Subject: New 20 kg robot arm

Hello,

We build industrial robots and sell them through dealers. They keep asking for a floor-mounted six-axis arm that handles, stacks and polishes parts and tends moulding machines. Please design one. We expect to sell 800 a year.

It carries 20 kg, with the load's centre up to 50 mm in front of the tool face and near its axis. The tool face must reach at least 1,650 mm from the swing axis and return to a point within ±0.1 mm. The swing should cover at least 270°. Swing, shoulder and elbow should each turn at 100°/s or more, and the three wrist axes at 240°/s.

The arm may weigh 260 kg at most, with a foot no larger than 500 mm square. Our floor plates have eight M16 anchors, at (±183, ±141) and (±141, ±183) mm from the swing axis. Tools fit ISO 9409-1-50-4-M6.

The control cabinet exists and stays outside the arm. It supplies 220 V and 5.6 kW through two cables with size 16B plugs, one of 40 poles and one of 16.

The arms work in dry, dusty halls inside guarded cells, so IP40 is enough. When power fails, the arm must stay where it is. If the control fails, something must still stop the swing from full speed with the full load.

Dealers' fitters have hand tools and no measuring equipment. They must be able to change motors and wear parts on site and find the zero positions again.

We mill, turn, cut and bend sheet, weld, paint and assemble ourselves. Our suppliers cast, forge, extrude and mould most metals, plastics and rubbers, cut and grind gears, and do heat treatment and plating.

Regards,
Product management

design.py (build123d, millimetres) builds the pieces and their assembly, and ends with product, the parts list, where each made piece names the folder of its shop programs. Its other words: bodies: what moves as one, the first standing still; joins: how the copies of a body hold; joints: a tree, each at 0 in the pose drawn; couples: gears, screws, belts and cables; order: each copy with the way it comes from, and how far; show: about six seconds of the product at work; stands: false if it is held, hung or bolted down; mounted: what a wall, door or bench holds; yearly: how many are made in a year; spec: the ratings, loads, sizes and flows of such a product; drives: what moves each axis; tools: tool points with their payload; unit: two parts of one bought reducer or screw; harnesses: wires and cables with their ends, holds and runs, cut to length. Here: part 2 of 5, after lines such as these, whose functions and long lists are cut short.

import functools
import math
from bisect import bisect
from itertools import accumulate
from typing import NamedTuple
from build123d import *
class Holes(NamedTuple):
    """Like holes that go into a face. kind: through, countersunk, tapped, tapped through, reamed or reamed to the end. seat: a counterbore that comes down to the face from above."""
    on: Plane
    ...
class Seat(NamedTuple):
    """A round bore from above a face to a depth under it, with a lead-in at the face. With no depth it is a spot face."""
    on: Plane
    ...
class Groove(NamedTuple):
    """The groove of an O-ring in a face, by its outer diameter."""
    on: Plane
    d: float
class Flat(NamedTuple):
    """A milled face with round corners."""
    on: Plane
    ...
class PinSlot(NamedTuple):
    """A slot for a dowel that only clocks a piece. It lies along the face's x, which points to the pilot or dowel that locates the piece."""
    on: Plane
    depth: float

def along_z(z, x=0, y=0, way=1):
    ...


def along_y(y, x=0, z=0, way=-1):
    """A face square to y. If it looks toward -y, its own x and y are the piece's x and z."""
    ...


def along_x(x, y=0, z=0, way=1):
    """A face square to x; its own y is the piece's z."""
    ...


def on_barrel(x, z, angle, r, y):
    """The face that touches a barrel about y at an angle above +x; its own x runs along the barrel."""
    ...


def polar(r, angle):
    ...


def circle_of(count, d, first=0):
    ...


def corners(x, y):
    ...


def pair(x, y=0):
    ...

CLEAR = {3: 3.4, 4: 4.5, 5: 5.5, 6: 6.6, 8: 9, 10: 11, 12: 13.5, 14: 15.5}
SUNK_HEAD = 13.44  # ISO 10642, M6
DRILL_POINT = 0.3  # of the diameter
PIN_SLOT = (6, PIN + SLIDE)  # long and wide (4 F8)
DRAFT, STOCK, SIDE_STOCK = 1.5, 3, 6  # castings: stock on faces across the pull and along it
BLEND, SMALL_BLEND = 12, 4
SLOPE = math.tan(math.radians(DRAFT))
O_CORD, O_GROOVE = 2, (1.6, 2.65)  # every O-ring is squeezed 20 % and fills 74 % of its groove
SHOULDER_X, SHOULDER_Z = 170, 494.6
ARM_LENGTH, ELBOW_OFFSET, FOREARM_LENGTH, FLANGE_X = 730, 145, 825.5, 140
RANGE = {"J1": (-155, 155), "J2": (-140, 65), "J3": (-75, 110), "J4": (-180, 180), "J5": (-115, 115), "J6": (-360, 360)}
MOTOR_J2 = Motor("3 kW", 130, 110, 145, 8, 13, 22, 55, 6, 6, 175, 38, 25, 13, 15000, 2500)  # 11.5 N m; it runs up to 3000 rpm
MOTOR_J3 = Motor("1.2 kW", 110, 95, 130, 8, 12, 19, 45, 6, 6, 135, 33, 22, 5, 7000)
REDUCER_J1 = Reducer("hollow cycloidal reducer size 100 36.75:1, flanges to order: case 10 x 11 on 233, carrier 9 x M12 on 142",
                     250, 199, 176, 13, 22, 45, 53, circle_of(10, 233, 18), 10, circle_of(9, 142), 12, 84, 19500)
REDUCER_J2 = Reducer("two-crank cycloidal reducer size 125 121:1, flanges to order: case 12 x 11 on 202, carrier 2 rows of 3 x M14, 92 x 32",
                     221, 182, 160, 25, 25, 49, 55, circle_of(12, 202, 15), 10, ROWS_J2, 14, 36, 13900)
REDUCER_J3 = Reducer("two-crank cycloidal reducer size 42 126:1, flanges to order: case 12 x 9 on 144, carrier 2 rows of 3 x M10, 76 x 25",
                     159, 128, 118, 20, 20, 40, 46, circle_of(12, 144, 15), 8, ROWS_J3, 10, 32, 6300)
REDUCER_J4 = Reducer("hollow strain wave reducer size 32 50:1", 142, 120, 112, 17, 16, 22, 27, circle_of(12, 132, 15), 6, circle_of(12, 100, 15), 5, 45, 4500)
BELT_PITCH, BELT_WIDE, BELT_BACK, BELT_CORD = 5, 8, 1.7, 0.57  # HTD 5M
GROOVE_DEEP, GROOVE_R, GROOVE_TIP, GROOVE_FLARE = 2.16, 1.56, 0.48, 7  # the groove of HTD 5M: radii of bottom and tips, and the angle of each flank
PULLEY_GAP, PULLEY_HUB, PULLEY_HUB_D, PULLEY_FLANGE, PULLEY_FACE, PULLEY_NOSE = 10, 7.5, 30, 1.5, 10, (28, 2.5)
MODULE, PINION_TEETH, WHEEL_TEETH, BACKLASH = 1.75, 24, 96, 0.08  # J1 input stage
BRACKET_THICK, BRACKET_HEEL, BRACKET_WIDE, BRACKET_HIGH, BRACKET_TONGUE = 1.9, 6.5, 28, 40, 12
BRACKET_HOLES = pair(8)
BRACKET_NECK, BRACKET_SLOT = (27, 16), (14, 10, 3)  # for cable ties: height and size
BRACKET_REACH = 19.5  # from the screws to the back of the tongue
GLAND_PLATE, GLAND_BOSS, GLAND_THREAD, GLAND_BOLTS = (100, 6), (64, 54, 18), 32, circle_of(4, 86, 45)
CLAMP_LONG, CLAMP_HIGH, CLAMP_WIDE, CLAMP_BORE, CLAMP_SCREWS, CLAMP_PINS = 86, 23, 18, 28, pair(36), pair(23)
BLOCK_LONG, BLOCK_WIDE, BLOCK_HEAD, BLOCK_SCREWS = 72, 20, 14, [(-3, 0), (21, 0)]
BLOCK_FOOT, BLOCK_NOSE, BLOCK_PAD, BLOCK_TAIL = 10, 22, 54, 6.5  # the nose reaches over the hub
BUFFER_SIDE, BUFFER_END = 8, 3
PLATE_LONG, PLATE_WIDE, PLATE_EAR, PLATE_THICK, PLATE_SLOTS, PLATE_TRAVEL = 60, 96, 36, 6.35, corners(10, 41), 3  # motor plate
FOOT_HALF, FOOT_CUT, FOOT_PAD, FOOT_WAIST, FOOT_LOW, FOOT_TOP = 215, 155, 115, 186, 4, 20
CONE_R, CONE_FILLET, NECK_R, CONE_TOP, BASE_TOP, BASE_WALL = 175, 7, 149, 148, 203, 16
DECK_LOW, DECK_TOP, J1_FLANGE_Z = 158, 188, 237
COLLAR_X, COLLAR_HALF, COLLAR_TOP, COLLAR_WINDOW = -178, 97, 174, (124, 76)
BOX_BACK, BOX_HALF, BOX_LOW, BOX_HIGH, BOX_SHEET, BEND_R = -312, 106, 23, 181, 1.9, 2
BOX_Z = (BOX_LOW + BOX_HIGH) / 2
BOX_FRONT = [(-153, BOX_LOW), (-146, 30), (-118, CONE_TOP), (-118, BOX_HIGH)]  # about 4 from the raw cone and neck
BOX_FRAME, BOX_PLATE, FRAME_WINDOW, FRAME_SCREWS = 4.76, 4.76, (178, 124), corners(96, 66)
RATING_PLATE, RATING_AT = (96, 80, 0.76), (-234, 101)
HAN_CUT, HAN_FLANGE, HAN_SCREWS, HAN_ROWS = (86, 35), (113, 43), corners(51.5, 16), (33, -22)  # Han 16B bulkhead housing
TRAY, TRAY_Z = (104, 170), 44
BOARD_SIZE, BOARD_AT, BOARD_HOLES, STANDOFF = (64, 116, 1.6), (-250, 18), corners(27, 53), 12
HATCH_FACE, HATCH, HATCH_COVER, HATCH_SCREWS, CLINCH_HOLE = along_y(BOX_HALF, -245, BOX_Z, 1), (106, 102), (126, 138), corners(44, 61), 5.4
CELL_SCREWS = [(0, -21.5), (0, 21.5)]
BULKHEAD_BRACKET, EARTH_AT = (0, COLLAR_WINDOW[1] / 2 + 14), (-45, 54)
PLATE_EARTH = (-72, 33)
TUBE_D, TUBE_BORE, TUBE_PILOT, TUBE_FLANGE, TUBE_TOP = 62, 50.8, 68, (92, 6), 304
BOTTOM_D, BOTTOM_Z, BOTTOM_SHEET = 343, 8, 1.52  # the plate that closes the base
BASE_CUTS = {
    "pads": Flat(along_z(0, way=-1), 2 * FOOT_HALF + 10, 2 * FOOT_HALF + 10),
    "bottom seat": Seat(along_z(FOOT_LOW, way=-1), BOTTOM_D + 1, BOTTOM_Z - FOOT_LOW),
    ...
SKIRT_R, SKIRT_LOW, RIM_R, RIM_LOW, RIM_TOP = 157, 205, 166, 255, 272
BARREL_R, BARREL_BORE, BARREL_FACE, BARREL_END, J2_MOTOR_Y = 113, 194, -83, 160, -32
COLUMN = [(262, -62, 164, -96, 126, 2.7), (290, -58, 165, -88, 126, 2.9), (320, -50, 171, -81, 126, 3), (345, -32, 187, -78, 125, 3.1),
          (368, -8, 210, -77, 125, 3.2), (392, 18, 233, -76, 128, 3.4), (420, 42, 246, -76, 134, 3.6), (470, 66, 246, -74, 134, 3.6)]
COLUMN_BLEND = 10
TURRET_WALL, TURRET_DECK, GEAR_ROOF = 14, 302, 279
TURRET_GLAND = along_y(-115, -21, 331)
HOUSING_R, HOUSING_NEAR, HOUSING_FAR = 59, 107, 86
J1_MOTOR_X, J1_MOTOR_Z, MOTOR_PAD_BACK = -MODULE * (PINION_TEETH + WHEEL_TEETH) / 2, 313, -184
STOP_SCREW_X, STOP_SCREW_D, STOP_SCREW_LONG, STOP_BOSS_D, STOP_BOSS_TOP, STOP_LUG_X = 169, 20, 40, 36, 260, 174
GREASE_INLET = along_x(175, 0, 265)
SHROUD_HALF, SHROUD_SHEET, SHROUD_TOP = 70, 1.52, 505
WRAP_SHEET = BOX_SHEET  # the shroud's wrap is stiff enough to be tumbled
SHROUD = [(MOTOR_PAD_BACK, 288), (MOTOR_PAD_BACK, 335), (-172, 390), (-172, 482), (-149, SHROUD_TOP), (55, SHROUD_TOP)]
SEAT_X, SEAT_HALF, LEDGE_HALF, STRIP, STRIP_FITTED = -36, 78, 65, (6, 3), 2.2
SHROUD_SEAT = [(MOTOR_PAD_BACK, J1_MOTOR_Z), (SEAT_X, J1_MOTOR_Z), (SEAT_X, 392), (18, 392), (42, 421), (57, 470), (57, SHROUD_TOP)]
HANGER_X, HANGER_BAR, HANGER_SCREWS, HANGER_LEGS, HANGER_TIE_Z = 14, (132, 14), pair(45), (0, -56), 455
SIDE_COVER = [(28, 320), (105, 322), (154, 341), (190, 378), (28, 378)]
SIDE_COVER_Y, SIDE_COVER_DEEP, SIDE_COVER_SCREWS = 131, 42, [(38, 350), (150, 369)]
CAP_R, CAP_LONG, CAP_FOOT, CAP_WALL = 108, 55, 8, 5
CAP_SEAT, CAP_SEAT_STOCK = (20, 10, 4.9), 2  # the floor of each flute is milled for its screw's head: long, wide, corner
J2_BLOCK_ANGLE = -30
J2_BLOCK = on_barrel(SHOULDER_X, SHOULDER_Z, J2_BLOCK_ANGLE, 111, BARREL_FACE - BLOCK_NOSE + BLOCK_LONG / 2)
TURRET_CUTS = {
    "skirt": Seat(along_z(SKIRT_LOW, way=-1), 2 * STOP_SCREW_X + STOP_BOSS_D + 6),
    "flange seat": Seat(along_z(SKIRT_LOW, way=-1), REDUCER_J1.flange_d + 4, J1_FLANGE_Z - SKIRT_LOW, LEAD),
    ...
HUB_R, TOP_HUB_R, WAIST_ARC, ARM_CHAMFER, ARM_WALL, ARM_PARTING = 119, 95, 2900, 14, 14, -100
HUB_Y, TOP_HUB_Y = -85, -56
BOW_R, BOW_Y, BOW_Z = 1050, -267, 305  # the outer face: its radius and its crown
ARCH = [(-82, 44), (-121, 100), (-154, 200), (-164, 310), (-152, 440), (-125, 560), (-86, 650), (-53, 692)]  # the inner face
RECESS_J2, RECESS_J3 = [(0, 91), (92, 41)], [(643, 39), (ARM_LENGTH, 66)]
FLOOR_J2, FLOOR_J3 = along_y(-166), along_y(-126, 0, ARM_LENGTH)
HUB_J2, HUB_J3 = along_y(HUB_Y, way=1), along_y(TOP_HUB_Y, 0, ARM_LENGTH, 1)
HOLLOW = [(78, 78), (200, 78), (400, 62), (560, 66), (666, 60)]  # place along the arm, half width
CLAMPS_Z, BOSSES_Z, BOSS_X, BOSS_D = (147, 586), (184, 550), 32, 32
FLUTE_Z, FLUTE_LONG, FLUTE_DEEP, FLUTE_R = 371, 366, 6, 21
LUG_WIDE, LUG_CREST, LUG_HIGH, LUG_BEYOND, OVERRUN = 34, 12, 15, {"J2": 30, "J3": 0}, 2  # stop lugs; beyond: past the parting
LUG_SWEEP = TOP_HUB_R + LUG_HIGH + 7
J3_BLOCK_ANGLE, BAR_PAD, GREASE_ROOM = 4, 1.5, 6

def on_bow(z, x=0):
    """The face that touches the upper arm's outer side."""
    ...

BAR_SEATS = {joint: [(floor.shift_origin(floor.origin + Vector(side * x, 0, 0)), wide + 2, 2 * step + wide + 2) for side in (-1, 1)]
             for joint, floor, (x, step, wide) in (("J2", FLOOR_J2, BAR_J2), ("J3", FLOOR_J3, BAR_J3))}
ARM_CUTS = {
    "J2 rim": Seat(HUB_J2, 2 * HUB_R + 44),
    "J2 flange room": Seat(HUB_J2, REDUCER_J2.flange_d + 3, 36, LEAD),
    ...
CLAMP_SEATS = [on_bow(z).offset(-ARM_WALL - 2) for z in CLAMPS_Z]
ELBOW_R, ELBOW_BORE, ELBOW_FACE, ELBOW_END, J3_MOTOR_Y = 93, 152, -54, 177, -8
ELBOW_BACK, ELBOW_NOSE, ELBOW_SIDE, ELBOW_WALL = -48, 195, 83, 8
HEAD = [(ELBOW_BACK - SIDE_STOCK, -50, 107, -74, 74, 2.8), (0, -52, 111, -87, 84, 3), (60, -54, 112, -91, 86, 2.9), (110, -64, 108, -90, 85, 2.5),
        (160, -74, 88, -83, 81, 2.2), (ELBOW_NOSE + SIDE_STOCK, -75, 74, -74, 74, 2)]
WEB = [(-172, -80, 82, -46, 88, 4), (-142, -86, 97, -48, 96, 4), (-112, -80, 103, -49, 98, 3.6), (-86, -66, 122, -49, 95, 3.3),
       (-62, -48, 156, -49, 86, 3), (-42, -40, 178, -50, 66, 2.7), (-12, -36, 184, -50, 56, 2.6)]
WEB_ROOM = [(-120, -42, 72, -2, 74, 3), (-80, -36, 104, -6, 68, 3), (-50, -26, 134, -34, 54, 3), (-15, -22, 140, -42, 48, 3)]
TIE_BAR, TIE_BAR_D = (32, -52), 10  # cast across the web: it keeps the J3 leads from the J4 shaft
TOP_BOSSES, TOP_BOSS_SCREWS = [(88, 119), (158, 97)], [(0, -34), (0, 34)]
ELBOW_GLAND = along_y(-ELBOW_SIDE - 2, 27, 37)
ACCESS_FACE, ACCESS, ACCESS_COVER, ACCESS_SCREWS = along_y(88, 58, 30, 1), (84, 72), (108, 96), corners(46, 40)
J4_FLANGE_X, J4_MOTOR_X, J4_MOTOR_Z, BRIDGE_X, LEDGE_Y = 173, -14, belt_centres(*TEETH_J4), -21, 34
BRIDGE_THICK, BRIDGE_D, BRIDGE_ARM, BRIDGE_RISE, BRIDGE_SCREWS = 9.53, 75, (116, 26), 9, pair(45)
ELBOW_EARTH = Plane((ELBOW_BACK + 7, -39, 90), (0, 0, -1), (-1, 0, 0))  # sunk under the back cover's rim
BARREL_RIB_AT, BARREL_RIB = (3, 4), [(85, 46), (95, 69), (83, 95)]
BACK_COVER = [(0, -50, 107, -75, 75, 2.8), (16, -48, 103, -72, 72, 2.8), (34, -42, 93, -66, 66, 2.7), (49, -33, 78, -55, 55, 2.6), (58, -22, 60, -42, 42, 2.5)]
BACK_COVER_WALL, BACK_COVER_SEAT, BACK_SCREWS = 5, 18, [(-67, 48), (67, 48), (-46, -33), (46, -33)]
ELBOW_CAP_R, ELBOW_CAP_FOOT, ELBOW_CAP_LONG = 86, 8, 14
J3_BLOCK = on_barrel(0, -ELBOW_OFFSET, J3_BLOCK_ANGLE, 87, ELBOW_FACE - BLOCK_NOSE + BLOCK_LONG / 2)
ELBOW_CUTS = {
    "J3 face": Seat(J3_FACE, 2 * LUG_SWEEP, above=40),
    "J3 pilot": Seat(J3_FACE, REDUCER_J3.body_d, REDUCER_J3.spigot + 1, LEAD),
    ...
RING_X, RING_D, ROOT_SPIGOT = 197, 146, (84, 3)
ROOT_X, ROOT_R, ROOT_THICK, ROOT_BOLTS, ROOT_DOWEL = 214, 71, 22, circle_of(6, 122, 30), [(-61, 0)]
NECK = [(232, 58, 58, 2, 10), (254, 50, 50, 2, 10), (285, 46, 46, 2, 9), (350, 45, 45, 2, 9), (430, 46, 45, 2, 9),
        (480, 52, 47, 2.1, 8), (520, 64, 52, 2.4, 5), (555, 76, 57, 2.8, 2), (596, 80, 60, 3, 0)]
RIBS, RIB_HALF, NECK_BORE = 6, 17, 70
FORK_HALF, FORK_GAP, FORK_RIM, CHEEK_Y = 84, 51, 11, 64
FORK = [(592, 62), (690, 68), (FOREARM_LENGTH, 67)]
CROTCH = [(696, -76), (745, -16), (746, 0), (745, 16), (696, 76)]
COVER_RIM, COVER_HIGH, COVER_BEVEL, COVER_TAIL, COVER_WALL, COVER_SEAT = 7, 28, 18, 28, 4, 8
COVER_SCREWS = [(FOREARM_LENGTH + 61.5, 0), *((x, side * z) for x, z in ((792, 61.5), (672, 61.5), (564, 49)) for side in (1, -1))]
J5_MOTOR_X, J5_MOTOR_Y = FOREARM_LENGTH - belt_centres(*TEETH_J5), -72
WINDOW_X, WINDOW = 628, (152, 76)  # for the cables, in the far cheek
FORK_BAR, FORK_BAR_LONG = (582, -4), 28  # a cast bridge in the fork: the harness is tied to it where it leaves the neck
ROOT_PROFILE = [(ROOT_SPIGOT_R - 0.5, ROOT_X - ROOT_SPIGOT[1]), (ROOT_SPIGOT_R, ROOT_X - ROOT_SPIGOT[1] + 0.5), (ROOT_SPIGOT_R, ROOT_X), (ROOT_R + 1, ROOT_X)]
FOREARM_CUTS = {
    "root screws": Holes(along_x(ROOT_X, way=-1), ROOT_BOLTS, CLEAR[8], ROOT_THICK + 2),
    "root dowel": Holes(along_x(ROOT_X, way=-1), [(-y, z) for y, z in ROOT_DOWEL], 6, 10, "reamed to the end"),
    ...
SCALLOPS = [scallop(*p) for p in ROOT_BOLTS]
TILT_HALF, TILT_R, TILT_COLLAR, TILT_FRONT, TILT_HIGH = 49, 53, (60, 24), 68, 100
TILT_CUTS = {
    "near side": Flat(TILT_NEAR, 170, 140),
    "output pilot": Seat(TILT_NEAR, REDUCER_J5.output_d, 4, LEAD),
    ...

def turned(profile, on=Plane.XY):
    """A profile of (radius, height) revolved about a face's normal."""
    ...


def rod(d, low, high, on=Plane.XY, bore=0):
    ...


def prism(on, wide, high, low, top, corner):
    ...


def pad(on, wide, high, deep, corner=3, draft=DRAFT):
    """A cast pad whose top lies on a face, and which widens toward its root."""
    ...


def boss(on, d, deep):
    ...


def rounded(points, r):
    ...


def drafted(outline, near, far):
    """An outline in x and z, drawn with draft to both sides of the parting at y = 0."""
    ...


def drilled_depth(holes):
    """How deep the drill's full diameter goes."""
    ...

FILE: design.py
def cutters(cut):
    """What a machined feature takes away."""
    if isinstance(cut, Flat):
        return [prism(cut.on, cut.wide, cut.high, 0, cut.above, cut.corner)]
    if isinstance(cut, PinSlot):
        with BuildPart() as slot:
            with BuildSketch(cut.on.offset(-cut.depth)):
                SlotOverall(*PIN_SLOT)
            extrude(amount=cut.depth + 0.5)
        return [slot.part]
    if isinstance(cut, Groove):
        return [rod(cut.d, -O_GROOVE[0], 0.5, cut.on, cut.d - 2 * O_GROOVE[1])]
    r = cut.d / 2
    if isinstance(cut, Seat):
        mouth = [(r, -cut.lead), (r + cut.lead + 0.2, 0.2)] if cut.lead else []
        return [turned([(0, -cut.depth), (r, -cut.depth), *mouth, (mouth[-1][0] if mouth else r, cut.above), (0, cut.above)], cut.on)]
    deep, core = drilled_depth(cut), r if cut.kind == "reamed to the end" else cut.drill / 2
    full = cut.depth + (2 * cut.pitch if cut.kind == "tapped through" else 0)
    step = [(core, -full), (r, -full)] if core < r else []
    mouth = [(r, 0), (cut.seat / 2, 0), (cut.seat / 2, cut.above + 1), (0, cut.above + 1)] if cut.seat else [(r, 0.5), (0, 0.5)]
    if cut.kind == "countersunk":
        mouth = [(r, r - SUNK_HEAD / 2), (SUNK_HEAD / 2 + 0.5, 0.5), (0, 0.5)]
    hole = turned([(0, -deep - 2 * core * DRILL_POINT * cut.point), (core, -deep), *step, *mouth])
    return [cut.on.location * Pos(x, y) * hole for x, y in cut.at]


def machine(*cuts):
    for cut in cuts:
        add(cutters(cut), mode=Mode.SUBTRACT)


def even(rows, count=14):
    """Rows at even steps, on curves that pass through the given ones without overshoot."""
    steps = [b[0] - a[0] for a, b in zip(rows, rows[1:])]
    rates = [[(v - u) / h for u, v in zip(a, b)] for a, b, h in zip(rows, rows[1:], steps)]
    slopes = [rates[0], *([2 * p * q / (p + q) if p * q > 0 else 0 for p, q in zip(a, b)] for a, b in zip(rates, rates[1:])), rates[-1]]
    out = []
    for i in range(count):
        s, k = i * sum(steps) / (count - 1), 0
        while k < len(steps) - 1 and s > steps[k]:
            s, k = s - steps[k], k + 1
        t, h = s / steps[k], steps[k]
        out.append([(1 + 2 * t) * (1 - t) ** 2 * a + t * (1 - t) ** 2 * h * p + t * t * (3 - 2 * t) * b + t * t * (t - 1) * h * q
                    for a, b, p, q in zip(rows[k], rows[k + 1], slopes[k], slopes[k + 1])])
    return out


def section(x, y0, y1, z0, z1, n):
    """A full oval across x, whose halves lean in from z = 0 by the draft. n: 2 an ellipse, 6 nearly square."""
    y, half, edges = (y0 + y1) / 2, (y1 - y0) / 2, []
    for high in (z1, z0):
        lean = SLOPE * abs(high)
        turns = [k * math.pi / 400 for k in range(401)]
        rise = [abs(math.sin(t)) ** (2 / n) if 0 < k < 400 else 0 for k, t in enumerate(turns)]
        fine = [Vector(x, y + (half - lean * r) * math.copysign(abs(math.cos(t)) ** (2 / n), math.cos(t)), high * r) for t, r in zip(turns, rise)]
        run = [0, *accumulate((b - a).length for a, b in zip(fine, fine[1:]))]
        spots = [(bisect(run, s := run[-1] * k / 12) - 1, s) for k in range(1, 12)]
        points = [fine[0], *(fine[i] + (fine[i + 1] - fine[i]) * ((s - run[i]) / (run[i + 1] - run[i])) for i, s in spots), fine[-1]]
        ways = [Vector(0, -lean, way * high).normalized() * (run[-1] / 12) for way in (1, -1)]
        edges.append(Edge.make_spline(points, ways, parameters=list(range(13)), scale=False))
    return Wire(edges)


def sculpted(rows, on, wall=0):
    """A smooth body through rows of sections; with a wall, the room inside it."""
    return Solid.make_loft([on * section(x, a + wall, b - wall, c + wall, d - wall, n) for x, a, b, c, d, n in even(rows)])


UPRIGHT = Plane((0, 0, 0), (0, 0, 1), (0, 1, 0))  # rows rise along z
LENGTHWISE = Plane((0, 0, 0), (1, 0, 0), (0, 1, 0))  # rows run along x


def lengthwise(rows, wall=0):
    return sculpted([(x, -top, -bottom, *rest) for x, bottom, top, *rest in rows], LENGTHWISE, wall)


def blended(a, b, r, parting=None):
    """Two bodies of a casting with a fillet where they meet; with a parting, each half of the pattern is blended by itself."""
    with BuildPart() as part:
        for p, q in [(a.split(parting, keep), b.split(parting, keep)) for keep in (Keep.TOP, Keep.BOTTOM)] if parting else [(a, b)]:
            both = (p + q).solid()
            seam = [edge for edge in new_edges(p, q, combined=both) if not (parting and parting.contains(edge @ 0.5, 0.5))]
            add(both.fillet(r, seam))
    return part.solid()


def lobes(circles, inset=0):
    """The outline round a row of circles (x, radius): arcs and their common tangents."""
    leans = [math.degrees(math.acos((r0 - r1) / (x1 - x0))) for (x0, r0), (x1, r1) in zip(circles, circles[1:])]

    def spot(circle, angle):
        return Vector(circle[0], 0) + Vector(polar(circle[1] - inset, angle))

    with BuildSketch() as sketch:
        with BuildLine():
            ThreePointArc(spot(circles[0], leans[0]), spot(circles[0], 180), spot(circles[0], -leans[0]))
            ThreePointArc(spot(circles[-1], leans[-1]), spot(circles[-1], 0), spot(circles[-1], -leans[-1]))
            for side in (1, -1):
                for k, lean in enumerate(leans):
                    Line(spot(circles[k], side * lean), spot(circles[k + 1], side * lean))
                for circle, a, b in zip(circles[1:], leans, leans[1:]):
                    ThreePointArc(*(spot(circle, side * angle) for angle in (a, (a + b) / 2, b)))
        make_face()
    return sketch.face()


def left_of(line, gap):
    """The line that runs beside another, so far to its left."""
    points = [Vector(p) for p in line]
    lefts = [(b - a).normalized().rotate(Axis.Z, 90) for a, b in zip(points, points[1:])]
    return [p + (a + b) * (gap / (1 + a.dot(b))) for p, a, b in zip(points, lefts[:1] + lefts, lefts + lefts[-1:])]


def folded(inside, thick):
    """The section of a bent sheet: the metal lies left of the line, and every bend has BEND_R inside."""
    points, outside = [Vector(p) for p in inside], left_of(inside, thick)
    ways = [b - a for a, b in zip(points, points[1:])]
    with BuildSketch() as sketch:
        Polygon(*points, *outside[::-1], align=None)
        for k in range(1, len(points) - 1):
            tight, wide = (points[k], outside[k]) if ways[k - 1].cross(ways[k]).Z < 0 else (outside[k], points[k])
            fillet(sketch.vertices().sort_by_distance(tight)[0], BEND_R)
            fillet(sketch.vertices().sort_by_distance(wide)[0], BEND_R + thick)
    return sketch.face()


def pierce(at, d):
    with Locations(*at):
        Circle(d / 2, mode=Mode.SUBTRACT)


def spur_outline(teeth):
    """Involute teeth of 20 degrees; one stands on +x."""
    pitch = MODULE * teeth / 2
    base, tip, root = pitch * math.cos(math.radians(20)), pitch + MODULE, pitch - 1.25 * MODULE

    def half(r):
        involute = [math.tan(a) - a for a in (math.radians(20), math.acos(min(base / r, 1)))]
        return math.degrees((math.pi * MODULE / 2 - BACKLASH) / (2 * pitch) + involute[0] - involute[1])

    foot = max(base, root)
    radii = [foot + (tip - foot) * (k / 4) ** 1.5 for k in range(5)]
    with BuildSketch() as sketch:
        with BuildLine():
            for k in range(teeth):
                middle, following = 360 * k / teeth, 360 * (k + 1) / teeth
                for side in (-1, 1):
                    Spline(*(polar(r, middle + side * half(r)) for r in radii))
                    if root < foot:
                        Line(polar(root, middle + side * half(foot)), polar(foot, middle + side * half(foot)))
                ThreePointArc(polar(tip, middle - half(tip)), polar(tip, middle), polar(tip, middle + half(tip)))
                ThreePointArc(polar(root, middle + half(foot)), polar(root, (middle + following) / 2), polar(root, following - half(foot)))
        make_face()
    return sketch.face()


def keyway_top(motor):
    return (motor.shaft + motor.key) / 2 - 0.2  # DIN 6885


def cut_keyway(motor, low, high):
    with Locations((0, 0, low)):
        Box(keyway_top(motor), motor.key, high - low, align=(Align.MIN, Align.CENTER, Align.MIN), mode=Mode.SUBTRACT)


def pulley_r(teeth):
    return teeth * BELT_PITCH / (2 * math.pi) - BELT_CORD


def groove_flank(teeth, off=0):
    """Of the groove on +x, or so far off its wall: its bottom, both ends of a straight flank, and where the tip's radius meets the rim."""
    r, along, across = pulley_r(teeth), Vector(polar(1, GROOVE_FLARE)), Vector(polar(1, GROOVE_FLARE + 90))
    centre = Vector(r - GROOVE_DEEP + GROOVE_R, 0)
    beside = centre.dot(across) + GROOVE_R + GROOVE_TIP
    tip = across * beside + along * math.sqrt((r - GROOVE_TIP) ** 2 - beside ** 2)
    return centre - Vector(GROOVE_R - off, 0), centre + across * (GROOVE_R - off), tip - across * (GROOVE_TIP + off), tip.normalized() * (r + off)


def belt_grooves(teeth, low):
    bottom, foot, head, rim = groove_flank(teeth)
    with BuildPart() as part:
        with BuildSketch(mode=Mode.PRIVATE) as groove:
            with BuildLine():
                mirror([Line(foot, head), TangentArc(head, rim, tangent=head - foot), Line(rim, (pulley_r(teeth) + 2, 0))], Plane.XZ)
                ThreePointArc(foot, bottom, (foot.X, -foot.Y))
            make_face()
        with BuildSketch(along_z(low)):
            with PolarLocations(0, teeth):
                add(groove.sketch)
        extrude(amount=PULLEY_FACE + 1)
    return part.part


# ================================================================ base
def foot_outline(inset=0):
    a, b = FOOT_HALF - inset, FOOT_CUT - 0.4 * inset
    with BuildSketch() as sketch:
        with BuildLine():
            for angle in range(0, 360, 90):
                spots = [Vector(p).rotate(Axis.Z, angle) for p in ((a, -FOOT_PAD), (FOOT_WAIST - inset, 0), (a, FOOT_PAD), (a, b), (b, a), (FOOT_PAD, a))]
                ThreePointArc(*spots[:3])
                Polyline(*spots[2:])
        make_face()
    return sketch.face()


@functools.cache
def base_body():
    with BuildPart() as part:
        loft([Pos(0, 0, FOOT_LOW) * foot_outline(), Pos(0, 0, FOOT_TOP) * foot_outline(0.5)], ruled=True)
        with BuildSketch(along_z(FOOT_LOW)):
            with PolarLocations(0, 4):
                Polygon((FOOT_HALF, FOOT_PAD), (FOOT_HALF, FOOT_CUT), (FOOT_CUT, FOOT_HALF), (FOOT_PAD, FOOT_HALF), (FOOT_PAD, 140), (140, FOOT_PAD), align=None)
        extrude(amount=-FOOT_LOW - STOCK, taper=DRAFT)
        with BuildSketch(Plane.XZ) as cone:
            Polygon((0, 10), (CONE_R + 9, 10), (CONE_R + 9, FOOT_TOP), (CONE_R, FOOT_TOP), (NECK_R + 1.2, CONE_TOP), (NECK_R, BASE_TOP + STOCK),
                    (110, BASE_TOP + STOCK), (104, DECK_TOP + STOCK), (0, DECK_TOP + STOCK), align=None)
            fillet(cone.vertices().sort_by_distance((CONE_R, FOOT_TOP, 0))[0], CONE_FILLET)
        revolve(axis=Axis.Z)
        add(pad(along_z(COLLAR_TOP, COLLAR_X - STOCK + 45), 90, 2 * COLLAR_HALF, COLLAR_TOP - 12, 6, 1.1))  # collar for the box
    return part.part


@functools.cache
def base_core():
    with BuildPart() as part:
        with BuildSketch(Plane.XZ) as room:
            Polygon((0, -40), (CONE_R - BASE_WALL - 4, -40), (CONE_R - BASE_WALL, FOOT_LOW), (CONE_R - BASE_WALL - 1, FOOT_TOP),
                    (NECK_R - BASE_WALL, DECK_LOW - STOCK), (31, DECK_LOW - STOCK), (28, 230), (0, 230), align=None)
            fillet(room.vertices().sort_by_distance((NECK_R, DECK_LOW, 0))[0], 10)
        revolve(axis=Axis.Z)
        add(prism(along_x(COLLAR_X, 0, BOX_Z, -1), *COLLAR_WINDOW, -80, 20, 12))
    return part.part


def make_base():
    with BuildPart() as part:
        add(base_body())
        add(base_core(), mode=Mode.SUBTRACT)
        machine(*BASE_CUTS.values())
    return part.part


# ================================================================ turret
def block_pad(face, end):
    """The raised seat of a stop block: it runs from the barrel's end to the parting."""
    top = Plane(face.origin + face.z_dir * (BLOCK_FOOT + STOCK - 11) + Vector(0, end - STOCK - face.origin.Y, 0), face.z_dir, (0, -1, 0))
    return pad(top, 22, BLOCK_PAD, STOCK - end)

@functools.cache
def turret_body():
    low, x, z = SKIRT_LOW - SIDE_STOCK, TURRET_GLAND.origin.X, TURRET_GLAND.origin.Z
    barrel = turned([(0, BARREL_FACE - STOCK), (BARREL_R - 1.6, BARREL_FACE - STOCK), (BARREL_R, 0), (BARREL_R - 3.2, RIM_R + 1), (0, RIM_R + 1)],
                    along_y(0, SHOULDER_X, SHOULDER_Z, 1))
    with BuildPart() as part:
        add(turned([(0, low), (SKIRT_R, low), (SKIRT_R, RIM_LOW - 3), (RIM_R, RIM_LOW), (RIM_R, RIM_TOP - 3), (RIM_R - 3, RIM_TOP),
                    (112, RIM_TOP + 1.5), (100, 294), (0, 300)]))
        add(blended(sculpted(COLUMN, UPRIGHT), barrel, COLUMN_BLEND))
        with BuildSketch(mode=Mode.PRIVATE) as housing:
            with Locations((x, z)):
                Circle(HOUSING_R)
                Rectangle(2 * HOUSING_R, z - 264, align=(Align.CENTER, Align.MAX))
        add(drafted(housing.face(), HOUSING_NEAR, HOUSING_FAR))
        add(boss(TURRET_GLAND.offset(STOCK), GLAND_PLATE[0] + 2, 20))
        back, top = MOTOR_PAD_BACK - 5, J1_MOTOR_Z + 5
        add(drafted(rounded([(back, 258), (-50, 258), (-50, top), (back, top)], 4), SHROUD_HALF, SHROUD_HALF))  # J1 motor pad
        add(drafted(rounded([(HANGER_X - 4, 487), (70, 480), (70, SHROUD_TOP + 4), (HANGER_X - 4, SHROUD_TOP + 4)], 3), LEDGE_HALF, LEDGE_HALF))  # shroud ledge
        seat = left_of(SHROUD_SEAT, SHROUD_HALF * SLOPE)[:1:-1]
        add(drafted(rounded([*seat, (seat[-1].X, 335), (30, 335), (80, 385), (104, 440), (76, SHROUD_TOP)], 2.5), SEAT_HALF, SEAT_HALF))
        add(drafted(rounded([(22, 314), (106, 316), (157, 336), (200, 380), (170, 410), (50, 410), (22, 384)], 8), 0, SIDE_COVER_Y + STOCK))
        add(drafted(rounded([(140, low), (STOP_LUG_X, low), (STOP_LUG_X, RIM_LOW + 4), (140, RIM_LOW + 4)], 1.5), 24, 24))  # stop lug
        add(rod(STOP_BOSS_D, low, STOP_BOSS_TOP, along_z(0, STOP_SCREW_X)))
        add(drafted(Pos(GREASE_INLET.origin.X - 10, GREASE_INLET.origin.Z) * rounded(corners(10, 8.5), 1.5), 10, 10))
        add(block_pad(J2_BLOCK, BARREL_FACE))
        add(pad(along_y(-97, 62, 288), 44, 19, 24, 2, 3))  # pad for the J1 label
        mark = on_barrel(SHOULDER_X, SHOULDER_Z, -12, BARREL_R - 3, BARREL_FACE + 3)
        add(pad(Plane(mark.origin, mark.z_dir, (0, -1, 0)), 7, 10, -mark.origin.Y, 2, 1.05))  # pad for the J2 label
    return part.part


@functools.cache
def turret_core():
    """All rooms of the turret."""
    barrel = along_y(0, SHOULDER_X, SHOULDER_Z, 1)
    with BuildPart() as part:
        add(sculpted([(TURRET_DECK + 6, *COLUMN[2][1:]), *COLUMN[3:]], UPRIGHT, TURRET_WALL + 2))
        add(prism(along_z(0, 20), 130, 122, TURRET_DECK + STOCK, 476, 8))
        add(rod(2 * BARREL_R + 6, -120, J2_MOTOR_Y + STOCK + 2, barrel), mode=Mode.SUBTRACT)
        add(prism(along_z(0, SEAT_X - 90), 180, 2 * SHROUD_HALF + 8, J1_MOTOR_Z + STOCK, 400, 4))
        add([prism(along_z(0, SEAT_X - 10, side * (SHROUD_HALF - 2)), 20, 12, J1_MOTOR_Z, 330, 4) for side in (-1, 1)])
        spigot = BARREL_FACE + REDUCER_J2.spigot - 2
        add(turned([(0, -125), (REDUCER_J2.body_d / 2 - 5, -125), (REDUCER_J2.body_d / 2 - STOCK, spigot), (MOTOR_J2.pilot / 2 - STOCK, spigot),
                    (MOTOR_J2.pilot / 2 - STOCK, J2_MOTOR_Y + STOCK), (BARREL_BORE / 2 - 5, J2_MOTOR_Y + STOCK), (BARREL_BORE / 2 + 1, J2_MOTOR_Y + 10),
                    (BARREL_BORE / 2 + 2, 0), (BARREL_BORE / 2 - 2, 205), (0, 205)], barrel))
        add([boss(TURRET_GLAND.offset(30), 56, 60), rod(44, -70, -12, Plane(TURRET_GLAND.location * Pos(13, 0)))])
        add([prism(along_z(0, -116), 104, 108, 268, 290, 20), prism(along_z(0, 105, 15), 76, 116, 270, 292, 24), rod(44, 256, J1_MOTOR_Z + 8, along_z(0, J1_MOTOR_X))])  # grease rooms
        add(pad(along_y(SIDE_COVER_Y + 30, 88, 352, 1), 66, 28, 70, 10))
        add(turned([(0, 160), (REDUCER_J1.flange_d / 2 - 1, 160), (REDUCER_J1.flange_d / 2 - 1, J1_FLANGE_Z - STOCK), (REDUCER_J1.body_d / 2 - STOCK, J1_FLANGE_Z - STOCK),
                    (92, GEAR_ROOF - STOCK), (TUBE_D / 2 - 1, GEAR_ROOF - STOCK), (TUBE_D / 2 - 1, 320), (0, 320)]))
    return part.part


def make_turret():
    with BuildPart() as part:
        add(turret_body())
        add(turret_core(), mode=Mode.SUBTRACT)
        machine(*TURRET_CUTS.values())
    return part.part


CAP_CUTS = {
    "rim": Seat(along_z(0, way=-1), 2 * CAP_R + 8),
    "screws": Holes(along_z(0, way=-1), TURRET_CUTS["cap screws"].at, CLEAR[5], CAP_FOOT),
}
CAP_SEATS = [Flat(Plane((x, y, CAP_FOOT), (x, y, 0), (0, 0, 1)), *CAP_SEAT, CAP_SEAT_STOCK + 1) for x, y in circle_of(4, 2 * CAP_R)]


@functools.cache
def shoulder_cap_body():
    inner, roof = CAP_R - CAP_WALL, CAP_LONG - CAP_WALL
    with BuildPart() as room:
        add(turned([(0, -STOCK), (inner, -STOCK), (inner - 2, roof - 4), (inner - 6, roof), (0, roof)]))
        add([turned([(0, -5), (11, -5), (13, CAP_LONG), (0, CAP_LONG)], along_z(0, *p)) for p in CAP_CUTS["screws"].at], mode=Mode.SUBTRACT)
    with BuildPart() as part:
        add(turned([(0, -STOCK), (CAP_R + 1, -STOCK), (CAP_R - 1.5, CAP_LONG), (0, CAP_LONG)], along_z(0).rotated((0, 0, 45))))
        fillet(part.edges().filter_by(GeomType.CIRCLE).sort_by(Axis.Z)[-1], 6)
        add(room.part, mode=Mode.SUBTRACT)
        with BuildSketch(along_z(CAP_FOOT + CAP_SEAT_STOCK)):
            with PolarLocations(CAP_R, 4):
                SlotCenterToCenter(10, 11)
        extrude(amount=CAP_LONG, taper=-DRAFT, mode=Mode.SUBTRACT)
    return part.part


def make_shoulder_cap():
    with BuildPart() as part:
        add(shoulder_cap_body())
        machine(*CAP_CUTS.values(), *CAP_SEATS)
    return part.part


SIDE_COVER_CUTS = {
    "rim": Flat(along_z(0, 110, -350, -1), 190, 80),
    "screws": Holes(along_z(SIDE_COVER_DEEP - 6), TURRET_CUTS["side screws"].at, CLEAR[5], SIDE_COVER_DEEP - 6, seat=10, above=6),
}


@functools.cache
def side_cover_body():
    outline = Pos(0, 0, -STOCK) * rounded([(x, -z) for x, z in SIDE_COVER[::-1]], 8)
    with BuildPart() as room:
        extrude(Face(outline.outer_wire().offset_2d(-CAP_WALL)), SIDE_COVER_DEEP + STOCK - CAP_WALL, taper=2)
        add([boss(along_z(-5, *p, way=-1), 15, 50) for p in SIDE_COVER_CUTS["screws"].at], mode=Mode.SUBTRACT)
    with BuildPart() as part:
        extrude(outline, SIDE_COVER_DEEP + STOCK, taper=DRAFT)
        fillet(part.faces().sort_by(Axis.Z)[-1].edges(), 2.5)
        add(room.part, mode=Mode.SUBTRACT)
    return part.part


def make_side_cover():
    with BuildPart() as part:
        add(side_cover_body())
        machine(*SIDE_COVER_CUTS.values())
    return part.part


# ================================================================ upper arm
def arm_outline(inset=0):
    """Both hubs and the two hollow arcs that touch them."""
    r0, r1 = WAIST_ARC + HUB_R, WAIST_ARC + TOP_HUB_R
    z = (r0 ** 2 - r1 ** 2 + ARM_LENGTH ** 2) / (2 * ARM_LENGTH)
    centre, top = Vector(math.sqrt(r0 ** 2 - z ** 2), z), Vector(0, ARM_LENGTH)
    a, b = centre * ((HUB_R - inset) / r0), top + (centre - top) * ((TOP_HUB_R - inset) / r1)
    with BuildSketch() as sketch:
        with BuildLine():
            ThreePointArc((-a.X, a.Y), (0, inset - HUB_R), a)
            ThreePointArc((-b.X, b.Y), (0, ARM_LENGTH + TOP_HUB_R - inset), b)
            for side in (1, -1):
                ThreePointArc((side * a.X, a.Y), (side * (centre.X - WAIST_ARC - inset), z), (side * b.X, b.Y))
        make_face()
    return sketch.face()


def bow(inset=0):
    return rod(2 * (BOW_R - inset), -200, 200, along_x(0, BOW_Y + BOW_R, BOW_Z))


def stop_lugs():
    """Two lugs on each hub, whose flat flanks meet the stop block's buffer just past the ends of the range."""
    lugs = []
    for joint, hub, r, block, sense in (("J2", HUB_J2, HUB_R, J2_BLOCK_ANGLE, -1), ("J3", HUB_J3, TOP_HUB_R, J3_BLOCK_ANGLE, 1)):
        flank, crest = BLOCK_WIDE / 2 + BUFFER_SIDE, r + LUG_HIGH
        outline = [(r - 24, flank), (crest, flank), (crest, flank + LUG_CREST), (r - 24, flank + LUG_WIDE)]
        for end, side in zip(RANGE[joint], (-sense, sense)):
            face = Rot(0, 0, block + sense * end + side * OVERRUN) * rounded([(x, side * t) for x, t in outline[::side]], 2)
            lugs.append(Pos(0, ARM_PARTING, hub.origin.Z) * drafted(face, LUG_BEYOND[joint], hub.origin.Y + STOCK - ARM_PARTING))
    return lugs


@functools.cache
def arm_body():
    with BuildPart() as part:
        loft([along_y(y) * arm_outline(abs(y - ARM_PARTING) * 0.02) for y in (TOP_HUB_Y + STOCK, ARM_PARTING, BOW_Y - 8)], ruled=True)
        add(bow(), mode=Mode.INTERSECT)
        chamfer(part.faces().sort_by(Axis.Y)[0].edges(), ARM_CHAMFER)
        add(prism(along_y(HUB_Y + STOCK, way=1), 300, 800, 0, 50, 5), mode=Mode.SUBTRACT)
        add(stop_lugs())
        mark = on_barrel(0, ARM_LENGTH, J3_BLOCK_ANGLE, TOP_HUB_R, -83)
        add(pad(Plane(mark.origin, mark.z_dir, (0, 1, 0)), 14, 40, mark.origin.Y - ARM_PARTING))  # pad for the J3 label
        ring = [(0, -6), (BOSS_D / 2 + 3, -6), (BOSS_D / 2 - 1, 2), (BOSS_D / 2 - 4, 2), (BOSS_D / 2 - 5, 0.7), (0, 0.7)]
        add([turned(ring, on_bow(z, x)) for z in BOSSES_Z for x in (-BOSS_X, BOSS_X)])
        with BuildLine(mode=Mode.PRIVATE) as path:
            ThreePointArc(*(on_bow(FLUTE_Z + k * FLUTE_LONG * 0.55).offset(FLUTE_R - FLUTE_DEEP * (1 - 1.21 * k * k)).origin for k in (-1, 0, 1)))
        with BuildSketch(Plane(path.line @ 0, (path.line % 0).cross(Vector(-1, 0, 0)), path.line % 0)):
            Circle(FLUTE_R)
        sweep(path=path.line, mode=Mode.SUBTRACT)  # the flute runs out in two points
    return part.part


@functools.cache
def arm_arch():
    """The room between the hubs, on the inner side."""
    with BuildPart() as part:
        with BuildSketch(Plane.YZ):
            with BuildLine():
                Spline((ARCH[0][0] + 4, ARCH[0][1] - 5), *ARCH[1:-1], (ARCH[-1][0] + 4, ARCH[-1][1] + 4))
                Polyline((ARCH[0][0] + 4, ARCH[0][1] - 5), (-30, ARCH[0][1]), (-30, ARCH[-1][1]), (ARCH[-1][0] + 4, ARCH[-1][1] + 4))
            make_face()
        extrude(amount=HUB_R + 50, both=True)
        for block, z in ((J2_BLOCK, 60), (J3_BLOCK, ARM_LENGTH - 55)):  # room for the stop blocks
            add(prism(along_y(block.origin.Y - BLOCK_LONG / 2 - BUFFER_END - 2, 0, z, 1), 2 * HUB_R + 100, 70, 0, 45, 1))
        add([rod(2 * HUB_R - 2, 0, 200, along_y(0)), rod(2 * TOP_HUB_R - 3, 0, 200, along_y(0, 0, ARM_LENGTH))], mode=Mode.SUBTRACT)
        add(stop_lugs(), mode=Mode.SUBTRACT)
    return part.part


@functools.cache
def arm_core():
    """Both recesses and the cable way between them."""
    inner = [(y - ARM_WALL, z) for y, z in ARCH[2:-2]]
    with BuildPart() as part:
        with BuildSketch(Plane.YZ):
            with BuildLine():
                ends = (FLOOR_J2.origin.Y - 5, 60), (FLOOR_J3.origin.Y - 5, 680)
                Spline(ends[0], (inner[0][0] - 8, inner[0][1]), *inner[1:-1], (inner[-1][0] - 6, inner[-1][1]), ends[1])
                Polyline(ends[0], (-300, 60), (-300, 680), ends[1])
            make_face()
        extrude(amount=HUB_R, both=True)
        extrude(Plane.XZ * rounded([(x, z) for z, x in HOLLOW] + [(-x, z) for z, x in HOLLOW[::-1]], 12), 300, mode=Mode.INTERSECT)
        add(bow(ARM_WALL), mode=Mode.INTERSECT)
        add([prism(seat, 200, CLAMP_WIDE + 6, 0, 10, 2) for seat in CLAMP_SEATS], mode=Mode.SUBTRACT)
        for circles, floor in ((RECESS_J2, FLOOR_J2), (RECESS_J3, FLOOR_J3)):
            y = floor.origin.Y + BAR_PAD
            loft([along_y(at) * Rot(0, 0, 90) * lobes(circles, inset) for at, inset in ((y, 4), (y - 5, -1), (y - 125, 2))], ruled=True)
        add([pad(face.offset(STOCK), wide, long, 8, wide / 2 - 1, 5) for seats in BAR_SEATS.values() for face, wide, long in seats], mode=Mode.SUBTRACT)
    return part.part


def hub_pockets():
    """The cast hollows from which the reducers' rooms are bored."""
    pockets = []
    for joint in ("J2", "J3"):
        wide, narrow = ARM_CUTS[f"{joint} flange room"], ARM_CUTS[f"{joint} body room"]
        step, floor = STOCK - wide.depth, STOCK - wide.depth - narrow.depth
        pockets.append(turned([(0, 20), (wide.d / 2 - 3, 20), (wide.d / 2 - 2, STOCK), (wide.d / 2 - 4, step), (narrow.d / 2 - 3, step), (narrow.d / 2 - 4, floor), (0, floor)], wide.on))
        pilot = ARM_CUTS[f"{joint} pilot"]
        (x, z), = ARM_CUTS[f"{joint} grease port"].at
        pockets[-1] += Pos(x, 0, z) * rod(18, -pilot.depth - GREASE_ROOM - 5, 5, pilot.on)  # the mouth of the grease port
    return pockets


def make_upper_arm():
    with BuildPart() as part:
        add(arm_body())
        for room in (arm_arch(), arm_core(), hub_pockets()):
            add(room, mode=Mode.SUBTRACT)
        machine(*ARM_CUTS.values())
    return part.part


# ================================================================ elbow
def barrel_rib():
    about = Plane((BARREL_RIB_AT[0], 0, BARREL_RIB_AT[1] - ELBOW_OFFSET), (0, 0, 1), (-1, 0, 0))
    with BuildPart() as part:
        with BuildSketch(about):
            with BuildLine():
                ThreePointArc(*BARREL_RIB)
                Line(BARREL_RIB[0], BARREL_RIB[-1])
            make_face()
        revolve(axis=Axis(about.origin, about.y_dir))
    return part.part


@functools.cache
def elbow_body():
    head = blended(lengthwise(HEAD), sculpted(WEB, UPRIGHT), BLEND, Plane.XZ)
    for x, z in TOP_BOSSES:
        rows = [(z - 32, x - 16, x + 16, -50, 50, 4), (z - 8, x - 10, x + 10, -44, 44, 4), (z + 4, x - 9, x + 9, -43, 43, 4)]
        head = blended(head, sculpted(rows, UPRIGHT), SMALL_BLEND, Plane.XZ)
    with BuildPart() as part:
        add(head)
        add(prism(along_y(-ELBOW_SIDE), 500, 300, 0, 30, 5), mode=Mode.SUBTRACT)
        add(turned([(0, ELBOW_FACE - STOCK), (ELBOW_R - 1.2, ELBOW_FACE - STOCK), (ELBOW_R, 0), (ELBOW_R - 1.2, 60), (ELBOW_R - 3, 62),
                    (ELBOW_R - 5.5, ELBOW_END + STOCK), (0, ELBOW_END + STOCK)], Plane((0, 0, -ELBOW_OFFSET), (0, 0, -1), (0, 1, 0))))
        add(barrel_rib())
        add(boss(ELBOW_GLAND.offset(STOCK), GLAND_PLATE[0] + 2, 40))
        add(block_pad(J3_BLOCK, ELBOW_FACE))
        add(pad(ACCESS_FACE.offset(STOCK), *ACCESS_COVER, 32, 8))
    return part.part


@functools.cache
def elbow_core():
    """All rooms of the elbow."""
    barrel = Plane((0, 0, -ELBOW_OFFSET), (0, 0, -1), (0, 1, 0))
    with BuildPart() as part:
        add(lengthwise([(ELBOW_BACK - 45, *HEAD[0][1:]), *HEAD[:-1]], ELBOW_WALL))
        add(prism(along_x(J4_FLANGE_X - 23), 300, 300, 0, 50, 5), mode=Mode.SUBTRACT)
        add(prism(ELBOW_GLAND, 500, 300, -18, 20, 5), mode=Mode.SUBTRACT)
        add(rod(2 * (LUG_SWEEP + ELBOW_WALL), -120, ELBOW_FACE + ELBOW_WALL, barrel), mode=Mode.SUBTRACT)
        add([rod(14, -28, SIDE_STOCK, along_x(ELBOW_BACK, -y, z, -1)) for y, z in BACK_SCREWS], mode=Mode.SUBTRACT)
        add(rod(12, -16, STOCK, ELBOW_EARTH), mode=Mode.SUBTRACT)
        add([prism(along_x(x, side * (LEDGE_Y + 30), z, -1), 60, high, -16, STOCK, 4)
             for x, z, high in ((J4_MOTOR_X, J4_MOTOR_Z, PLATE_EAR - 2), (BRIDGE_X, 0, BRIDGE_ARM[1] - 2)) for side in (-1, 1)], mode=Mode.SUBTRACT)
        add(sculpted(WEB_ROOM, UPRIGHT))
        add(rod(TIE_BAR_D, -ELBOW_SIDE, ELBOW_SIDE, along_y(0, *TIE_BAR)), mode=Mode.SUBTRACT)
        spigot = ELBOW_FACE + REDUCER_J3.spigot - 2
        add(turned([(0, -95), (REDUCER_J3.body_d / 2 - 5, -95), (REDUCER_J3.body_d / 2 - STOCK, spigot), (MOTOR_J3.pilot / 2 - STOCK, spigot),
                    (MOTOR_J3.pilot / 2 - STOCK, J3_MOTOR_Y + STOCK), (ELBOW_BORE / 2 + 3.5, J3_MOTOR_Y + STOCK), (ELBOW_BORE / 2 - 1, 220), (0, 220)], barrel))
        add(rod(REDUCER_J4.body_d - 2 * STOCK, 140, ELBOW_NOSE + 45, along_x(0)))
        add(boss(ELBOW_GLAND.offset(30), 52, 56))
        add(pad(ACCESS_FACE.offset(25), *ACCESS, 64, 16))
    return part.part


def make_elbow_housing():
    with BuildPart() as part:
        add(elbow_body())
        add(elbow_core(), mode=Mode.SUBTRACT)
        machine(*ELBOW_CUTS.values())
    return part.part


ELBOW_CAP_CUTS = {
    "rim": Seat(along_z(0, way=-1), 2 * ELBOW_CAP_R + 8),
    "screws": Holes(along_z(ELBOW_CAP_FOOT), ELBOW_CUTS["cap screws"].at, CLEAR[4], ELBOW_CAP_FOOT, seat=8, above=5),
}


@functools.cache
def elbow_cap_body():
    r, roof = ELBOW_CAP_R, ELBOW_CAP_LONG - CAP_WALL
    return turned([(0, roof), (r - 16, roof), (r - 11, -STOCK), (r + 1, -STOCK), (r + 0.5, ELBOW_CAP_FOOT + 1), (r - 12, ELBOW_CAP_LONG), (0, ELBOW_CAP_LONG)])


def make_elbow_cap():
    with BuildPart() as part:
        add(elbow_cap_body())
        machine(*ELBOW_CAP_CUTS.values())
    return part.part


BACK_COVER_CUTS = {
    "rim": Flat(along_x(0, 0, 30, -1), 170, 180),
    "screws": Holes(along_x(BACK_COVER_SEAT), BACK_SCREWS, CLEAR[4], BACK_COVER_SEAT, seat=9, above=26),
}


@functools.cache
def back_cover_body():
    x, bottom, top, near, far, n = BACK_COVER[0]
    rows = [(x - STOCK, bottom - 0.3, top + 0.3, near - 0.3, far + 0.3, n), *BACK_COVER[1:]]
    with BuildPart() as room:
        add(lengthwise([(x - 1 - BACK_COVER_WALL * max(x, 0) / 70, *rest) for x, *rest in rows], BACK_COVER_WALL))
        add([boss(along_x(-5, y, z, -1), 15, 60) for y, z in BACK_SCREWS], mode=Mode.SUBTRACT)
    with BuildPart() as part:
        add(lengthwise(rows))
        add(room.part, mode=Mode.SUBTRACT)
    return part.part


def make_back_cover():
    with BuildPart() as part:
        add(back_cover_body())
        machine(*BACK_COVER_CUTS.values())
    return part.part


# ================================================================ forearm and wrist
def ribbed_section(x, wide, high, n, rib):
    points = []
    for angle in range(0, 361, 5):
        off = abs((angle + 180 / RIBS) % (360 / RIBS) - 180 / RIBS)
        c, s = polar(1, angle)
        r = (abs(c / wide) ** n + abs(s / high) ** n) ** (-1 / n) + rib * math.cos(math.pi / 2 * min(off / RIB_HALF, 1)) ** 2
        points.append(Vector(x, r * c, r * s))
    step = Vector(0, 0, points[1].Z)
    return Wire([Edge.make_spline(half, [step * way, step * -way], parameters=list(range(37)), scale=False) for half, way in ((points[:37], 1), (points[36:], -1))])


@functools.cache
def forearm_body():
    with BuildPart() as gap:
        with BuildSketch(Plane.XZ):
            Polygon(*CROTCH[::-1], (920, CROTCH[0][1]), (920, CROTCH[-1][1]), align=None)
        extrude(amount=FORK_HALF, both=True)
        with BuildSketch(Plane.YZ):
            Polygon(*((side * (FORK_GAP + abs(z) * SLOPE), side * z) for side in (1, -1) for z in (-80, 0, 80)), align=None)
        extrude(amount=1000, mode=Mode.INTERSECT)
    with BuildPart() as fork:
        extrude(Plane.XZ * lobes(FORK), FORK_HALF + SIDE_STOCK, both=True)
    neck = Solid.make_loft([ribbed_section(*row) for row in even(NECK, 18)])
    raw = -ROOT_SPIGOT[1] - SIDE_STOCK
    root = turned([(0, raw), (ROOT_R, raw), (ROOT_R, ROOT_THICK + 0.5), (30, ROOT_THICK + 12), (0, ROOT_THICK + 12)],
                  Plane((ROOT_X, 0, 0), (0, 0, 1), (1, 0, 0)))
    with BuildPart() as part:
        add(blended(blended(neck, fork.part, BLEND), root, SMALL_BLEND))
        add(gap.part, mode=Mode.SUBTRACT)
    return part.part


@functools.cache
def forearm_core():
    """Both side pockets, the motor's room and the bore of the neck."""
    with BuildPart() as part:
        for floor, way in ((-CHEEK_Y - STOCK, -1), (CHEEK_Y + 2 + STOCK, 1)):
            extrude(along_y(floor, way=way) * lobes(FORK, FORK_RIM), 60)
        add([prism(along_y(J5_MOTOR_Y, J5_MOTOR_X, z), PLATE_EAR + 4, 40, -12, STOCK, 3) for z in (-50, 50)], mode=Mode.SUBTRACT)
        extrude(Plane.XZ * rounded([(548, -30), (590, -50), (690, -56), (722, -20), (722, 20), (690, 56), (590, 50), (548, 30)], 12), 48, both=True)
        add(prism(along_y(0, J5_MOTOR_X), 70, 67, 0, 90, 8))
        add(prism(along_y(0, WINDOW_X, 0, 1), *WINDOW, 0, 90, 16))
        add(rod(NECK_BORE, ROOT_X - 50, 575, along_x(0)))
        add(rod(TIE_BAR_D - 2, -FORK_BAR_LONG / 2, FORK_BAR_LONG / 2, along_x(*FORK_BAR)), mode=Mode.SUBTRACT)
        add([Pos(end) * boss(along_z(TIE_BAR_D / 2, *FORK_BAR), TIE_BAR_D, FORK_HALF) for end in pair(FORK_BAR_LONG / 2)], mode=Mode.SUBTRACT)
    return part.part


def make_forearm():
    with BuildPart() as part:
        add(forearm_body())
        add(forearm_core(), mode=Mode.SUBTRACT)
        machine(*FOREARM_CUTS.values(), *SCALLOPS)
        add(turned([(0, RING_X), (0, ROOT_PROFILE[0][1]), *ROOT_PROFILE, (ROOT_R + 1, RING_X)], along_x(0)), mode=Mode.SUBTRACT)
    return part.part

COVER_CUTS = {
    "rim": Flat(along_z(0, 712, way=-1), 390, 160),
    "screws": Holes(along_z(COVER_SEAT), COVER_SCREWS, CLEAR[4], COVER_SEAT, seat=9, above=14),
}


@functools.cache
def wrist_cover_body():
    def level(z, inset, tail=0):
        return Pos(0, 0, z) * lobes([(FORK[0][0] + tail, FORK[0][1]), *FORK[1:]], inset)

    with BuildPart() as part:
        loft([level(-STOCK, 0), level(COVER_RIM, 0.3), level(COVER_HIGH, COVER_BEVEL, COVER_TAIL)], ruled=True)
        fillet(part.faces().sort_by(Axis.Z)[-1].edges(), 6)
        # The hollow leaves the full wall under the sloping tail too
        loft([level(-STOCK, 13), level(16, 14, 16), level(COVER_HIGH - COVER_WALL, COVER_BEVEL + 3, COVER_TAIL)], ruled=True, mode=Mode.SUBTRACT)
    return part.part


def make_wrist_cover():
    with BuildPart() as part:
        add(wrist_cover_body())
        machine(*COVER_CUTS.values())
    return part.part


@functools.cache
def tilt_body():
    half, (collar_r, collar_wide) = TILT_HALF + SIDE_STOCK - 2, TILT_COLLAR
    with BuildPart() as part:
        add(turned([(0, -half), (TILT_R, -half), (TILT_R, TILT_HALF - collar_wide - 3), (collar_r, TILT_HALF - collar_wide), (collar_r, half), (0, half)], along_y(0)))
        add(prism(along_x(0), 2 * half - 2, TILT_HIGH, 0, TILT_FRONT + SIDE_STOCK - 2, 24))
    return part.part


@functools.cache
def tilt_core():
    """The J6 motor's room."""
    with BuildPart() as part:
        add(prism(along_x(0), 65, 65, -19, TILT_FRONT + 70, 11))
        add(rod(55, -38, 0, along_x(0)))
    return part.part


def make_tilt_housing():
    with BuildPart() as part:
        add(tilt_body())
        add(tilt_core(), mode=Mode.SUBTRACT)
        machine(*TILT_CUTS.values())
    return part.part


# ================================================================ sheet pieces
BOX_INNER = (2 * (BOX_HALF - BOX_SHEET), BOX_HIGH - BOX_LOW - 2 * BOX_SHEET)
BOARD_STUDS = [(BOARD_AT[0] + x, BOARD_AT[1] + y) for x, y in BOARD_HOLES]
HAN_HOLES = [(x, row + y) for row in HAN_ROWS for x, y in HAN_SCREWS]
FLOOR_THICK, STANDOFF_D = 3.04, 4.2
HOOD_FLAT = BOX_HALF - BOX_SHEET - BEND_R - 4  # half the width over which the hood's top follows the base


def hatch_holes():
    with BuildSketch() as sketch:
        RectangleRounded(*HATCH, 8)
        with Locations(*HATCH_SCREWS):
            Circle(CLINCH_HOLE / 2)
    return sketch.sketch


def make_box_hood():
    half, top = BOX_INNER[0] / 2, BOX_HIGH - BOX_SHEET
    with BuildPart() as part:
        extrude(along_x(BOX_BACK) * folded([(-half, BOX_LOW), (-half, top), (half, top), (half, BOX_LOW)], BOX_SHEET), BOX_FRONT[-1][0] - BOX_BACK, dir=(1, 0, 0))
        with BuildSketch(Plane.XZ):
            Polygon((0, BOX_LOW), (0, BOX_FRONT[-2][1]), *BOX_FRONT[-2::-1], align=None)
        extrude(amount=BOX_HALF, both=True, mode=Mode.SUBTRACT)
        add(rod(2 * math.hypot(BOX_FRONT[-1][0], HOOD_FLAT), top - 1, BOX_HIGH + 1), mode=Mode.SUBTRACT)
        with BuildSketch(HATCH_FACE):
            add(hatch_holes())
        extrude(amount=-BOX_SHEET, mode=Mode.SUBTRACT)
    return part.part


def box_wall_outline():
    """What fits between the hood and the floor."""
    with BuildSketch() as sketch:
        with Locations((0, (FLOOR_THICK - BOX_SHEET) / 2)):
            RectangleRounded(BOX_INNER[0], BOX_HIGH - BOX_LOW - BOX_SHEET - FLOOR_THICK, BEND_R + 0.5)
    return sketch.sketch


def make_box_floor():
    with BuildPart() as part:
        with BuildSketch():
            with Locations((BOX_BACK, 0)):
                Rectangle(COLLAR_X - BOX_BACK, BOX_INNER[0], align=(Align.MIN, Align.CENTER))
        extrude(amount=FLOOR_THICK)
    return part.part


def make_battery_cover():
    with BuildPart() as part:
        with BuildSketch():
            RectangleRounded(*HATCH_COVER, 8)
            pierce(HATCH_SCREWS, CLEAR[4])
            pierce(CELL_SCREWS, 3)
        extrude(amount=FLOOR_THICK)
    return part.part


def make_access_cover():
    with BuildPart() as part:
        with BuildSketch():
            RectangleRounded(*ACCESS_COVER, 8)
            pierce(ACCESS_SCREWS, CLEAR[4])
        extrude(amount=BOX_SHEET)
    return part.part


def make_board_tray():
    with BuildPart() as part:
        with BuildSketch() as sketch:
            with Locations((BOX_BACK, 0)):
                Rectangle(*TRAY, align=(Align.MIN, Align.CENTER))
            fillet(sketch.vertices().group_by(Axis.X)[-1], 8)
            pierce(BOARD_STUDS, STANDOFF_D)
        extrude(amount=FLOOR_THICK)
    return part.part


BULKHEAD_TAPS = [(BULKHEAD_BRACKET[0] + x, BULKHEAD_BRACKET[1]) for x, _ in BRACKET_HOLES]


def make_box_bulkhead():
    with BuildPart() as part:
        with BuildSketch():
            add(box_wall_outline())
            RectangleRounded(*COLLAR_WINDOW, 12, mode=Mode.SUBTRACT)
            pierce(BASE_CUTS["box screws"].at, CLEAR[6])
            pierce(BULKHEAD_TAPS, 4)
            pierce([EARTH_AT], CLEAR[5])
        extrude(amount=BOX_FRAME)
    return part.part


def make_box_frame():
    with BuildPart() as part:
        with BuildSketch():
            add(box_wall_outline())
            RectangleRounded(*FRAME_WINDOW, 8, mode=Mode.SUBTRACT)
            pierce(FRAME_SCREWS, 4)
        extrude(amount=BOX_FRAME)
    return part.part


def make_connector_plate():
    with BuildPart() as part:
        with BuildSketch():
            RectangleRounded(2 * BOX_HALF, BOX_HIGH - BOX_LOW, 4)
            with Locations(*((0, row) for row in HAN_ROWS)):
                RectangleRounded(*HAN_CUT, 2, mode=Mode.SUBTRACT)
            pierce(FRAME_SCREWS, CLEAR[4])
            pierce(HAN_HOLES, 4)
            pierce([PLATE_EARTH], 5)
        extrude(amount=BOX_PLATE)
    return part.part


def make_bottom_plate():
    with BuildPart() as part:
        with BuildSketch():
            Circle(BOTTOM_D / 2)
            pierce(BASE_CUTS["bottom screws"].at, CLEAR[4])
        extrude(amount=BOTTOM_SHEET)
    return part.part


def make_rating_plate():
    with BuildPart() as part:
        with BuildSketch():
            RectangleRounded(*RATING_PLATE[:2], 2)
        extrude(amount=RATING_PLATE[2])
    return part.part


def make_shroud_wrap():
    with BuildPart() as part:
        extrude(Plane.XZ * folded(SHROUD, WRAP_SHEET), SHROUD_HALF, both=True)
        for name in ("shroud top screws", "shroud back screws"):
            with BuildSketch(TURRET_CUTS[name].on):
                with Locations(*TURRET_CUTS[name].at):
                    Circle(3)
            extrude(amount=WRAP_SHEET, mode=Mode.SUBTRACT)
    return part.part


def make_shroud_side():
    with BuildPart() as part:
        extrude(rounded([*left_of(SHROUD_SEAT, STRIP_FITTED), *SHROUD[-2:0:-1]], BEND_R), SHROUD_SHEET)
    return part.part


def tie_notches():
    with BuildSketch() as sketch:
        with Locations(*pair(BRACKET_WIDE / 2, BRACKET_NECK[0])):
            Rectangle(BRACKET_WIDE - BRACKET_TONGUE, BRACKET_NECK[1])
        with Locations((0, BRACKET_SLOT[0])):
            SlotOverall(*BRACKET_SLOT[1:])
    return sketch.sketch


def make_cable_bracket():
    reach = BRACKET_REACH - BRACKET_THICK
    with BuildPart() as part:
        extrude(Plane.YZ * folded([(reach, BRACKET_HIGH), (reach, BRACKET_THICK), (-BRACKET_HEEL, BRACKET_THICK)], BRACKET_THICK), BRACKET_WIDE / 2, both=True)
        with BuildSketch(Plane.XZ):
            add(tie_notches())
        extrude(amount=-2 * BRACKET_REACH, mode=Mode.SUBTRACT)
        with Locations(*BRACKET_HOLES):
            Hole(CLEAR[4] / 2)
    return part.part
